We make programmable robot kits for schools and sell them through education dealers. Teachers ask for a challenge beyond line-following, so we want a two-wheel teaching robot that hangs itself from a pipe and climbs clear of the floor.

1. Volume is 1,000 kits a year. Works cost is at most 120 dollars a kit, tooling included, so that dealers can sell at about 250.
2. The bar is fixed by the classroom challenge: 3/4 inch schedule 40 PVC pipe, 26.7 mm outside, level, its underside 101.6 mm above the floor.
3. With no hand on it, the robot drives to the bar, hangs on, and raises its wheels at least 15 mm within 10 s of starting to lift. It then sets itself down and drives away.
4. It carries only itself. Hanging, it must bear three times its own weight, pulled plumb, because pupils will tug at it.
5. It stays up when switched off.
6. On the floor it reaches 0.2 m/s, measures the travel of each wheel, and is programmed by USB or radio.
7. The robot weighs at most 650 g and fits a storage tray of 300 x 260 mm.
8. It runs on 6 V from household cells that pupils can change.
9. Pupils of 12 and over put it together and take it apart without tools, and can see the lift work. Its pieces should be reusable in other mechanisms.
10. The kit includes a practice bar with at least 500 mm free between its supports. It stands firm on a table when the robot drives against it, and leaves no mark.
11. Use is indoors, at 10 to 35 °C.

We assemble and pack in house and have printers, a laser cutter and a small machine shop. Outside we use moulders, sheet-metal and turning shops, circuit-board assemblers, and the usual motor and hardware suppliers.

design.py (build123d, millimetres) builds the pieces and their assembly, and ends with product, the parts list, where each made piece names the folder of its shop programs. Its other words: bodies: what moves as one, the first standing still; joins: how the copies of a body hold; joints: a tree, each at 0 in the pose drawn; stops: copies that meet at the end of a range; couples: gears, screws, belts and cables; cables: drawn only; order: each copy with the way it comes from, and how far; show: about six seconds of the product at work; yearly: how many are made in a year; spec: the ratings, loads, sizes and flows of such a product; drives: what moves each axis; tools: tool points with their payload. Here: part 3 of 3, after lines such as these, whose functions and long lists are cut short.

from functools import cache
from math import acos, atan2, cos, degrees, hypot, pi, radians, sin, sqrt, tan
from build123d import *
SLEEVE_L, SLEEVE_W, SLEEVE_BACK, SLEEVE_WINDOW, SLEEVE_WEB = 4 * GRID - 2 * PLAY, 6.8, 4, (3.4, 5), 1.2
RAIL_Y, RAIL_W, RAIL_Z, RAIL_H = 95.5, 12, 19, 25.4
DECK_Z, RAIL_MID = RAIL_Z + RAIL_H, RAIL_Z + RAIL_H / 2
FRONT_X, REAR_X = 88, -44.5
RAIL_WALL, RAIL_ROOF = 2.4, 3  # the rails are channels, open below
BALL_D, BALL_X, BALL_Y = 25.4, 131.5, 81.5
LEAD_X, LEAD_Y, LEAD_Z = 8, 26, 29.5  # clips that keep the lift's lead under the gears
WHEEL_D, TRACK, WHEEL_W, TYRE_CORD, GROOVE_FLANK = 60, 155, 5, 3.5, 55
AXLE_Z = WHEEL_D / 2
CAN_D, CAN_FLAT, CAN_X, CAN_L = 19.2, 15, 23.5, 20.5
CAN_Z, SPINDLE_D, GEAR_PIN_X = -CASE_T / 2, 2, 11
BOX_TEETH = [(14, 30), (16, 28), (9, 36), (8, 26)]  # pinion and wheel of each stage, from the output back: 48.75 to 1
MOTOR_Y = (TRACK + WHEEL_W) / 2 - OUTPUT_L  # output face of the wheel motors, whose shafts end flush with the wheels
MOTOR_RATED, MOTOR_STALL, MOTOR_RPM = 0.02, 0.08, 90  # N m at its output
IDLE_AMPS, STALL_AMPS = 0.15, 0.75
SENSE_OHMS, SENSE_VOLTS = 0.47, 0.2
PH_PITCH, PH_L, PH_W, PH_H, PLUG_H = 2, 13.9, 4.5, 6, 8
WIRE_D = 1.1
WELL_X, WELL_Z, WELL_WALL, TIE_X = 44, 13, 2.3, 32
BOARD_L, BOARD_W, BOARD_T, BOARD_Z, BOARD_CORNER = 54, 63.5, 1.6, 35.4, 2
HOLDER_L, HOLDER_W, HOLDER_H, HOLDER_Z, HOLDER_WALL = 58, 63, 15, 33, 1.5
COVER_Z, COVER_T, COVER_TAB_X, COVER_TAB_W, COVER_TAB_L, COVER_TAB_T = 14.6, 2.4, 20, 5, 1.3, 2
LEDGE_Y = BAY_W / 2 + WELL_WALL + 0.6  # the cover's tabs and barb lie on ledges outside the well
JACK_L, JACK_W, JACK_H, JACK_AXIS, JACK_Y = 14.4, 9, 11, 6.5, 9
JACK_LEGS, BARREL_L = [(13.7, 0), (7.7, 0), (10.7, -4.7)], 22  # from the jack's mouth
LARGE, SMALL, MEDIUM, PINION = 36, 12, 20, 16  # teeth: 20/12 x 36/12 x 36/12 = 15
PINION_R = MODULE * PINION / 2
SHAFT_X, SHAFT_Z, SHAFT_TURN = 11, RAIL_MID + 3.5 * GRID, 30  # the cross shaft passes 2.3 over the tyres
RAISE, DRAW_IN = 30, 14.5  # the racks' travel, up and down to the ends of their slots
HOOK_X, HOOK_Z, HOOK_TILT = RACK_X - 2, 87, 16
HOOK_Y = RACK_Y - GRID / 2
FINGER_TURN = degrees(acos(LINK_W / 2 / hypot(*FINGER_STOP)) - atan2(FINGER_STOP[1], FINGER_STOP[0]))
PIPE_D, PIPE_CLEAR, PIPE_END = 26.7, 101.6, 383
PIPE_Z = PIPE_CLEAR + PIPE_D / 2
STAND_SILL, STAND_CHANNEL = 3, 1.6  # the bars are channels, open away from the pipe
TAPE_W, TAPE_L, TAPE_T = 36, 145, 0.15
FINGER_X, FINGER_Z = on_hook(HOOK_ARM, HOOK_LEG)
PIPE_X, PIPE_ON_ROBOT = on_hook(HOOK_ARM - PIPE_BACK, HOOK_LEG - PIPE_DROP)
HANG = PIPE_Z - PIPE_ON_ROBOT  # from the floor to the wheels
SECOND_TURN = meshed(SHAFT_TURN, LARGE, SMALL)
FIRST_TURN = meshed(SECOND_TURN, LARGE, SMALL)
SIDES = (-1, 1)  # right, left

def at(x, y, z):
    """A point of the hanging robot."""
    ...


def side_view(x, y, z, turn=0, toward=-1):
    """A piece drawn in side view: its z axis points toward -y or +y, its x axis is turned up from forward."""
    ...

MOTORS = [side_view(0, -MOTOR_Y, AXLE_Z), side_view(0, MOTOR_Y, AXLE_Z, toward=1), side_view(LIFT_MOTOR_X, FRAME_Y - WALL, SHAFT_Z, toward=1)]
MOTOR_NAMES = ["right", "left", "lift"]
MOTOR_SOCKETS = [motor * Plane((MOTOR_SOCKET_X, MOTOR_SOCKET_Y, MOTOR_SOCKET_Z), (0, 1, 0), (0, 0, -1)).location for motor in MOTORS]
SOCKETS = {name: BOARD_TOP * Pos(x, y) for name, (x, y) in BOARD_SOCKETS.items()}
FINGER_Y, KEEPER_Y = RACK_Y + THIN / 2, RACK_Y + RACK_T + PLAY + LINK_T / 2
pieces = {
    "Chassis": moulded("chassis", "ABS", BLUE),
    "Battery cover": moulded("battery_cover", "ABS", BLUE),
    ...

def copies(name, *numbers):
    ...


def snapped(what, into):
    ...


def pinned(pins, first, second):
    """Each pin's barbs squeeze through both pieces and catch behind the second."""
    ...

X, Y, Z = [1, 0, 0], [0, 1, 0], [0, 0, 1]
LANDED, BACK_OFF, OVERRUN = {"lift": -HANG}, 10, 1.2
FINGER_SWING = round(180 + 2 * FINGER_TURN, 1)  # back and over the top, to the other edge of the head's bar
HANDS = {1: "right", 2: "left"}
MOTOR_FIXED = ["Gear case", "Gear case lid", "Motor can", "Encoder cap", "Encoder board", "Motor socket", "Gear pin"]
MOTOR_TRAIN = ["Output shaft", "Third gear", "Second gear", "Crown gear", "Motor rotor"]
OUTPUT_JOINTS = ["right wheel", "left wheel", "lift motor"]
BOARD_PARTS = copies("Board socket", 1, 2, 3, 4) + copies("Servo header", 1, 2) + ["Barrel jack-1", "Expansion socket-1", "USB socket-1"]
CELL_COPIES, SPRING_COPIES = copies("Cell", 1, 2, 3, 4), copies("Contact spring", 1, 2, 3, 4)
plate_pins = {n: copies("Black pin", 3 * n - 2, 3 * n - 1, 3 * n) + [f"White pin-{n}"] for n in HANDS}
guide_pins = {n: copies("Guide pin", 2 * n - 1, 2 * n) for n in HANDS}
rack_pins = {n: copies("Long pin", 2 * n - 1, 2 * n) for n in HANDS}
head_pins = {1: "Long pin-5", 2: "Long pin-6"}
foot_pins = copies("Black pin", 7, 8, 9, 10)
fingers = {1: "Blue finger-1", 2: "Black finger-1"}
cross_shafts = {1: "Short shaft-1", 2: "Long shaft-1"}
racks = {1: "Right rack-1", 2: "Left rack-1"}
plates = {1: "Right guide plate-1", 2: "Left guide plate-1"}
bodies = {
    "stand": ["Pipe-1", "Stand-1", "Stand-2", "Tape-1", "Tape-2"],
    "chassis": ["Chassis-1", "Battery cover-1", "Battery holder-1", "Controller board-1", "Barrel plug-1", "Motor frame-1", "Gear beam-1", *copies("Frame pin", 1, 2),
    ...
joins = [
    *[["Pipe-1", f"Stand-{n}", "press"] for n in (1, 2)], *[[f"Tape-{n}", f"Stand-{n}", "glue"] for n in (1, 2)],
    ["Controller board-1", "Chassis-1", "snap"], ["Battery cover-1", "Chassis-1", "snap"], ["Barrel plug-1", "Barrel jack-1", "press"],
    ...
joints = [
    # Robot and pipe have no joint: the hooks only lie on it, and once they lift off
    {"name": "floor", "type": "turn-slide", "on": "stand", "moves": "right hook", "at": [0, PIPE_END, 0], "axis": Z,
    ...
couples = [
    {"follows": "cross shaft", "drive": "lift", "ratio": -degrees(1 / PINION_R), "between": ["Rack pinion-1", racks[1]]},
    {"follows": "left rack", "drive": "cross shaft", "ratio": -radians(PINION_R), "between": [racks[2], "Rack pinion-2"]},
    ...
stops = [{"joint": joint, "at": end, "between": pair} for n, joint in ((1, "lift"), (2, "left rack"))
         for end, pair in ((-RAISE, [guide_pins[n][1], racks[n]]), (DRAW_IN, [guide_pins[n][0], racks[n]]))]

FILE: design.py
for (n, hand), s in zip(HANDS.items(), SIDES):
    bodies[f"{hand} hook"] = [f"{name}-{n}" for name in ("Hook", "Hook head", "Finger shaft", "Finger collar")] + rack_pins[n] + [racks[n], head_pins[n]]
    bodies[f"{hand} finger"] = [fingers[n]]
    bodies[f"{hand} wheel"] = [f"{name}-{n}" for name in ("Wheel", "Tyre", "Output shaft")]
    bodies[f"{hand} caster"] = [f"Caster ball-{n}"]
    joins += [[f"Tyre-{n}", f"Wheel-{n}", "snap"],  # stretched into its groove
              [f"Wheel-{n}", f"Output shaft-{n}", "press"], *snapped(copies("Collar", n, n + 2), cross_shafts[n]),
              [f"Finger collar-{n}", f"Finger shaft-{n}", "snap"], [f"Caster ball-{n}", "Chassis-1", "snap"],
              *pinned([head_pins[n]], f"Hook head-{n}", f"Hook-{n}"), *pinned(rack_pins[n], racks[n], f"Hook-{n}"),
              *pinned(plate_pins[n], plates[n], f"Rail bracket-{n}"), *pinned(guide_pins[n], f"Keeper link-{n}", plates[n])]
    joints += [
        {"name": f"{hand} wheel", "type": "hinge", "on": "chassis", "moves": f"{hand} wheel", "at": at(0, s * MOTOR_Y, AXLE_Z), "axis": Y},
        # A finger hangs plumb by its weight, until the pipe presses it against its stop
        {"name": f"{hand} finger", "type": "hinge", "on": f"{hand} hook", "moves": f"{hand} finger", "at": at(FINGER_X, s * FINGER_Y, FINGER_Z), "axis": Y, "range": [0, FINGER_SWING], "holds_by": "load"},
        {"name": f"{hand} caster", "type": "ball", "on": "chassis", "moves": f"{hand} caster", "at": at(BALL_X, s * BALL_Y, BALL_D / 2), "axis": Z, "range": [-180, 180], "slack": True},
    ]
    stops += [{"joint": f"{hand} finger", "at": end, "between": [fingers[n], f"Hook head-{n}"]} for end in (0, FINGER_SWING)]

# The four stages inside each gearmotor, from its output back to its rotor
for n, (name, motor, driver) in enumerate(zip(MOTOR_NAMES, MOTORS, OUTPUT_JOINTS), 1):
    for k, (small, large) in enumerate(BOX_TEETH):
        piece = MOTOR_TRAIN[k + 1]
        joint = f"{name} {piece.lower()}"
        centre = (motor * Pos((GEAR_PIN_X, 0, GEAR_PIN_X, CAN_X)[k], 0, CAN_Z)).position
        bodies[joint] = [f"{piece}-{n}"]
        joints.append({"name": joint, "type": "hinge", "on": "chassis", "moves": joint, "at": list(centre), "axis": [1 if n > 1 else -1, 0, 0] if piece == "Motor rotor" else Y})
        couples.append({"follows": joint, "drive": driver, "ratio": -large / small, "between": [f"{piece}-{n}", f"{MOTOR_TRAIN[k]}-{n}"], "unit": True})
        driver = joint

LIFT_RATIO, GEAR_EFFICIENCY, GUIDE_EFFICIENCY = MEDIUM * LARGE ** 2 / SMALL ** 3, 0.6, 0.5
LIFT_NEWTONS = LIFT_RATIO * GEAR_EFFICIENCY * GUIDE_EFFICIENCY * 1000 / PINION_R  # at the hooks, for each N m of the gearmotor
LIFT_LIMIT = MOTOR_STALL * (SENSE_VOLTS / SENSE_OHMS - IDLE_AMPS) / (STALL_AMPS - IDLE_AMPS)
drives = [
    *[{"joint": f"{hand} wheel", "by": [f"Gear case-{n}", f"Output shaft-{n}"], "rated": MOTOR_RATED, "peak": MOTOR_STALL, "speed": 6 * MOTOR_RPM} for n, hand in HANDS.items()],
    {"joint": "lift", "by": ["Gear case-3", "Output shaft-3"], "rated": MOTOR_RATED * LIFT_NEWTONS, "peak": round(LIFT_LIMIT * LIFT_NEWTONS, 1), "speed": round(radians(6 * MOTOR_RPM) * PINION_R / LIFT_RATIO, 1)},
]


def put(what, way=None, travel=30):
    """One step of the assembly."""
    step = {"put": [what] if isinstance(what, str) else what}
    return {**step, "from": way, "travel": travel} if way else step


def clipped(collar, turn, toward, travel=10):
    """A collar goes on from the side of its back."""
    return put(collar, list(-side_view(0, 0, 0, turn, toward).y_axis.direction), travel)


def gearmotor(n):
    return [f"{name}-{n}" for name in MOTOR_FIXED + MOTOR_TRAIN]


CLIP_SWING, COVER_SWING = 25, 10
DOWN, RIGHT, REAR = [0, 0, -1], [0, -1, 0], [-1, 0, 0]
order = [
    put("Chassis-1"),
    {"group": "controller", "steps": [put("Controller board-1"), *[put(copy, Z, 15) for copy in BOARD_PARTS]]},
    put("@controller", Z),
    {"group": "battery", "steps": [put(["Battery holder-1", *SPRING_COPIES]), put(CELL_COPIES, DOWN, 20)]},
    put("@battery", DOWN),
    {**put("Battery cover-1", [0, 1, -0.2], 60), "turn": {"at": at(WELL_X, -LEDGE_Y, COVER_Z), "axis": X, "angle": -COVER_SWING}},
    put("Barrel plug-1", REAR, 12),
]
for (n, hand), s in zip(HANDS.items(), SIDES):
    out, inward = [0, s, 0], [0, -s, 0]
    order += [
        {"group": f"{hand} drive", "steps": [put(gearmotor(n)), put(f"Wheel-{n}", out, 15), put(f"Tyre-{n}", out, 10)]},
        put(f"@{hand} drive", DOWN, 50), put(f"Lead plug-{n}", inward, 8), put(f"Caster ball-{n}", DOWN),
    ]
order += [
    {"group": "lift gearbox", "steps": [
        # every gear drops into its bearing by its hub, before its shaft comes; the outer gear is turned until the shaft finds the inner one's flats
        put("Motor frame-1"), put(gearmotor(3), RIGHT), *[put(gear, Y, 15) for gear in ("Small gear-1", "Medium gear-1", "Idler pinion-1", "Large gear-2", "Gear beam-1")],
        put(copies("Frame pin", 1, 2), RIGHT, 45), put("Small gear-2", Y, 15), put("Idler shaft-1", Y, 35), clipped("Collar-5", FIRST_TURN, 1, 20),
        put("Large gear-1", Y, 15), put("Idler shaft-2", Y, 35), clipped("Collar-6", SECOND_TURN, 1, 30), put("Rail bracket-3", DOWN, 40), put(foot_pins, REAR, 20)]},
    # A clip is hooked on by its lower jaw and swung shut
    {**put("@lift gearbox", [-1, 0, -0.25], 25), "turn": {"at": at(REAR_X + RAIL_WALL, 0, RAIL_Z), "axis": Y, "angle": -CLIP_SWING}},
]

for (n, hand), s in reversed(list(zip(HANDS.items(), SIDES))):
    out, inward = [0, s, 0], [0, -s, 0]
    order += [
        {"group": f"{hand} arm", "steps": [
            put(f"Hook-{n}"), put(racks[n], out, 10), put(rack_pins[n], out, 20), put(f"Hook head-{n}", inward, 30), put(head_pins[n], inward, 25),
            put(f"Finger shaft-{n}", inward, 35), put(fingers[n], out, 15), clipped(f"Finger collar-{n}", HOOK_TILT, -1)]},
        {"group": f"{hand} climber", "steps": [
            put(f"Rail bracket-{n}"), put(plates[n], out, 10), put(plate_pins[n], out, 20), put(f"@{hand} arm", out, 15), put(f"Keeper link-{n}", out, 10), put(guide_pins[n], out, 20)]},
        {**put(f"@{hand} climber", [0, s, -0.25], 25), "turn": {"at": at(0, s * (RAIL_Y - RAIL_WALL), RAIL_Z), "axis": X, "angle": -s * CLIP_SWING}},
        {"group": f"{hand} half shaft", "steps": [put(cross_shafts[n]), clipped(f"Collar-{n}", SHAFT_TURN, -1), put(f"Rack pinion-{n}", inward, 170)]},
        put(f"@{hand} half shaft", out, 170), clipped(f"Collar-{n + 2}", SHAFT_TURN, 1),
    ]
    if hand == "left":
        order += [clipped("Collar-7", SHAFT_TURN, -1), {"put": ["Sleeve-1"], "path": [[0, -SLEEVE_L / 2, 0], [0, -SLEEVE_L / 2, 20]]}]
order += [put("Lead plug-3", RIGHT, 10), put(copies("Lead plug", 4, 5, 6), Z, 10)]
order += [put("Pipe-1", Y, 520), put("Stand-1", Y, 15), put("Stand-2", RIGHT, 15)]  # in use the pipe stands first and the robot hooks itself on
order += [{"put": [f"Tape-{n}"], "path": [[0, 0, 2 * STAND_SILL], [0, s * TAPE_L, 2 * STAND_SILL]]} for n, s in ((1, 1), (2, -1))]


def lead(colours, start, way, end, diameter=WIRE_D):
    """Six loose wires from plug to plug; each point of the way has the step from one wire to the next."""
    wires = []
    for k, colour in enumerate(colours):
        pin = Pos((k - 2.5) * PH_PITCH, 0, PLUG_H)
        first, last = start * pin, end * pin
        points = [first.position, *[Vector(at(*point)) + Vector(step) * (k - 2.5) for point, step in way], last.position]
        ways = [first.z_axis.direction, *[((c - b).normalized() + (b - a).normalized()).normalized() for a, b, c in zip(points, points[1:], points[2:])], -last.z_axis.direction]
        wires.append({"d": diameter, "finish": colour, "through": [["chassis", list(p), list(w)] for p, w in zip(points, ways)]})
    return wires


# Supply and signals
#   VBAT  5.8 V from four 1.5 V cells, 2.1 A with all motors stalled: holder's leads, barrel plug, 2.5 A fuse, MOSFET against reversed cells, power switch (which stops all drives), both DRV8833;
#         the motors' braking current goes back to the cells the same way
#   5 V   0.4 A beside stalled motors, 2 A at most, from the AP63205 on VBAT (it follows VBAT down as the cells run low): Pico W, AP2112, servo headers
#   3.3 V 0.2 A, from the AP2112: encoders, inertial sensor, and the line, range, Qwiic and expansion sockets, so that no input sees more
#   USB   5 V, from the upright socket J12: the Pico W alone
#   right wheel  U1 bridge A, socket J2 | left wheel  U2 bridge A, socket J3 | lift  U2 bridge B, limited to 0.43 A, socket J4 | spare  U1 bridge B, socket J5
#   Each lead, AWG 26, pin to pin in the gearmotor's order: ground (G), encoder A (H1), encoder B (H2), encoder 3.3 V (V), motor + (M+), motor - (M-). A bridge brakes its motor by shorting it.
#   No drive has a brake of its own: with the power off, the friction of guides and gears holds the robot up.
WIRE_COLOURS = ["#7a1f1a plastic", "#1d2f6b plastic", "#c9a227 plastic", "#d8d4cc plastic", "#16181a plastic", "#20352c plastic"]
LEAD_WAYS = {
    "right": [((56, -41, 40), (1.1, 0, -0.7)), ((64, -43, 54), (0.9, -0.8, 0)), ((68, -39, 63), (0.8, -0.8, 0.4)), ((74, -28, 62), (1.1, -0.3, 0.4)), ((75, -19, 57), (1.2, 0.4, 0.2)), ((67, -19, 53), (0.9, 0.6, -0.6)), ((60, -24, 52), (1.5, 0, -0.3))],
    "left": [((56, 41, 40), (1.2, 0, -0.7)), ((73, 45, 48), (0.4, 1.2, -0.3)), ((79, 43, 54), (1.2, 0.6, 0.2)), ((68, 36, 59), (1, -0.3, 0.8)), ((58, 28, 57), (1.3, -0.4, -0.4))],
    "lift": [((-17, -42, 61), (0.5, 0, -1.3)), ((-23, -52, 55), (0.8, -0.5, -0.9)), ((-31, -65, 53), (0.6, -0.4, -1.1)), ((-38, -79, 55), (0, 0, -1.6)), ((-47, -75, 54), (0, 0, -1.4)), ((-43, -60, 49), (0.9, -0.6, -0.6)),
             ((-27, -44, 47), (0.5, -1.2, 0)), ((-8, -42, 35), (0, -0.9, -0.9)), *[((LEAD_X, y, LEAD_Z), (0, 0, -1.3)) for y in (-LEAD_Y - 5, -LEAD_Y, 0, LEAD_Y, LEAD_Y + 5)],
             ((17, 42, 26), (0.4, -1, -0.7)), ((TIE_X, 41.5, 27.5), (0, -1.25, -0.3)), ((38, 40, 35), (0.9, -1, 0)), ((39, 38.5, 46), (1.5, 0, 0)), ((41, 33, 50.5), (1.8, 0, 0))],
}
cables = [wire for name, start in zip(MOTOR_NAMES, MOTOR_SOCKETS) for wire in lead(WIRE_COLOURS, start, LEAD_WAYS[name], SOCKETS[name])]
PLUG_TAIL = at(WELL_X - BOARD_L / 2 - BARREL_L, JACK_Y, BOARD_Z + BOARD_T + JACK_AXIS)
for side, colour in ((-1, "red plastic"), (1, "black plastic")):  # the holder's leads, AWG 22
    y = JACK_Y + side * 0.8
    cables.append({"d": 1.5, "finish": colour, "through": [["chassis", at(WELL_X - HOLDER_L / 2, y, 23), REAR], ["chassis", at(-6, y, 23), REAR],
                                                          ["chassis", at(-18, y, 33), Z], ["chassis", [PLUG_TAIL[0], y, PLUG_TAIL[2]], X]]})


def driven(turn, seconds, fingers=None):
    move = {"floor.turn": turn, **{f"{hand} wheel": turn * (PIPE_END - s * TRACK / 2) / (WHEEL_D / 2) for hand, s in zip(HANDS.values(), SIDES)}}
    return {"move": {**move, **({} if fingers is None else {f"{hand} finger": fingers for hand in HANDS.values()})}, "seconds": seconds}


PLUMB = HOOK_TILT + FINGER_TURN
show = [
    {"move": LANDED, "seconds": 1},
    {"move": {"lift": -RAISE, "floor.slide": RAISE - HANG}, "seconds": 0.7},
    driven(-5, 0.5), driven(-BACK_OFF, 0.5, PLUMB),
    driven(-3.6, 0.6), driven(-2.2, 0.25, 58), driven(OVERRUN, 0.4), driven(OVERRUN, 0.2, PLUMB), driven(0, 0.25, 0),  # the fingers ride over the pipe and drop behind it
    {"move": {**LANDED, "floor.slide": 0}, "seconds": 0.7},
    {"move": {"lift": 0}, "seconds": 1.2},
]
product = {
    "name": "XRP robot with",
    "yearly": 1000,
    "pieces": pieces,
    "bodies": bodies,
    "joins": joins,
    "joints": joints,
    "couples": couples,
    "stops": stops,
    "drives": drives,
    "cables": cables,
    "order": order,
    "show": show,
    "tools": [{"on": f"Hook-{n}", "at": [PIPE_X, s * HOOK_Y, PIPE_Z + PIPE_D / 2], "payload_kg": 0} for n, s in zip(HANDS, SIDES)],  # it lifts only itself
    "spec": {
        "grams": 545 + 185 + 2 * 15,
        "volts": 6,
        # with its own weight, three times the robot's, plumb under the pipe
        "loads": [{"on": "Chassis-1", "newtons": 5.5, "way": DOWN, "at": at(PIPE_X, s * (RAIL_Y - RAIL_W / 4), DECK_Z)} for s in SIDES],
    },
}
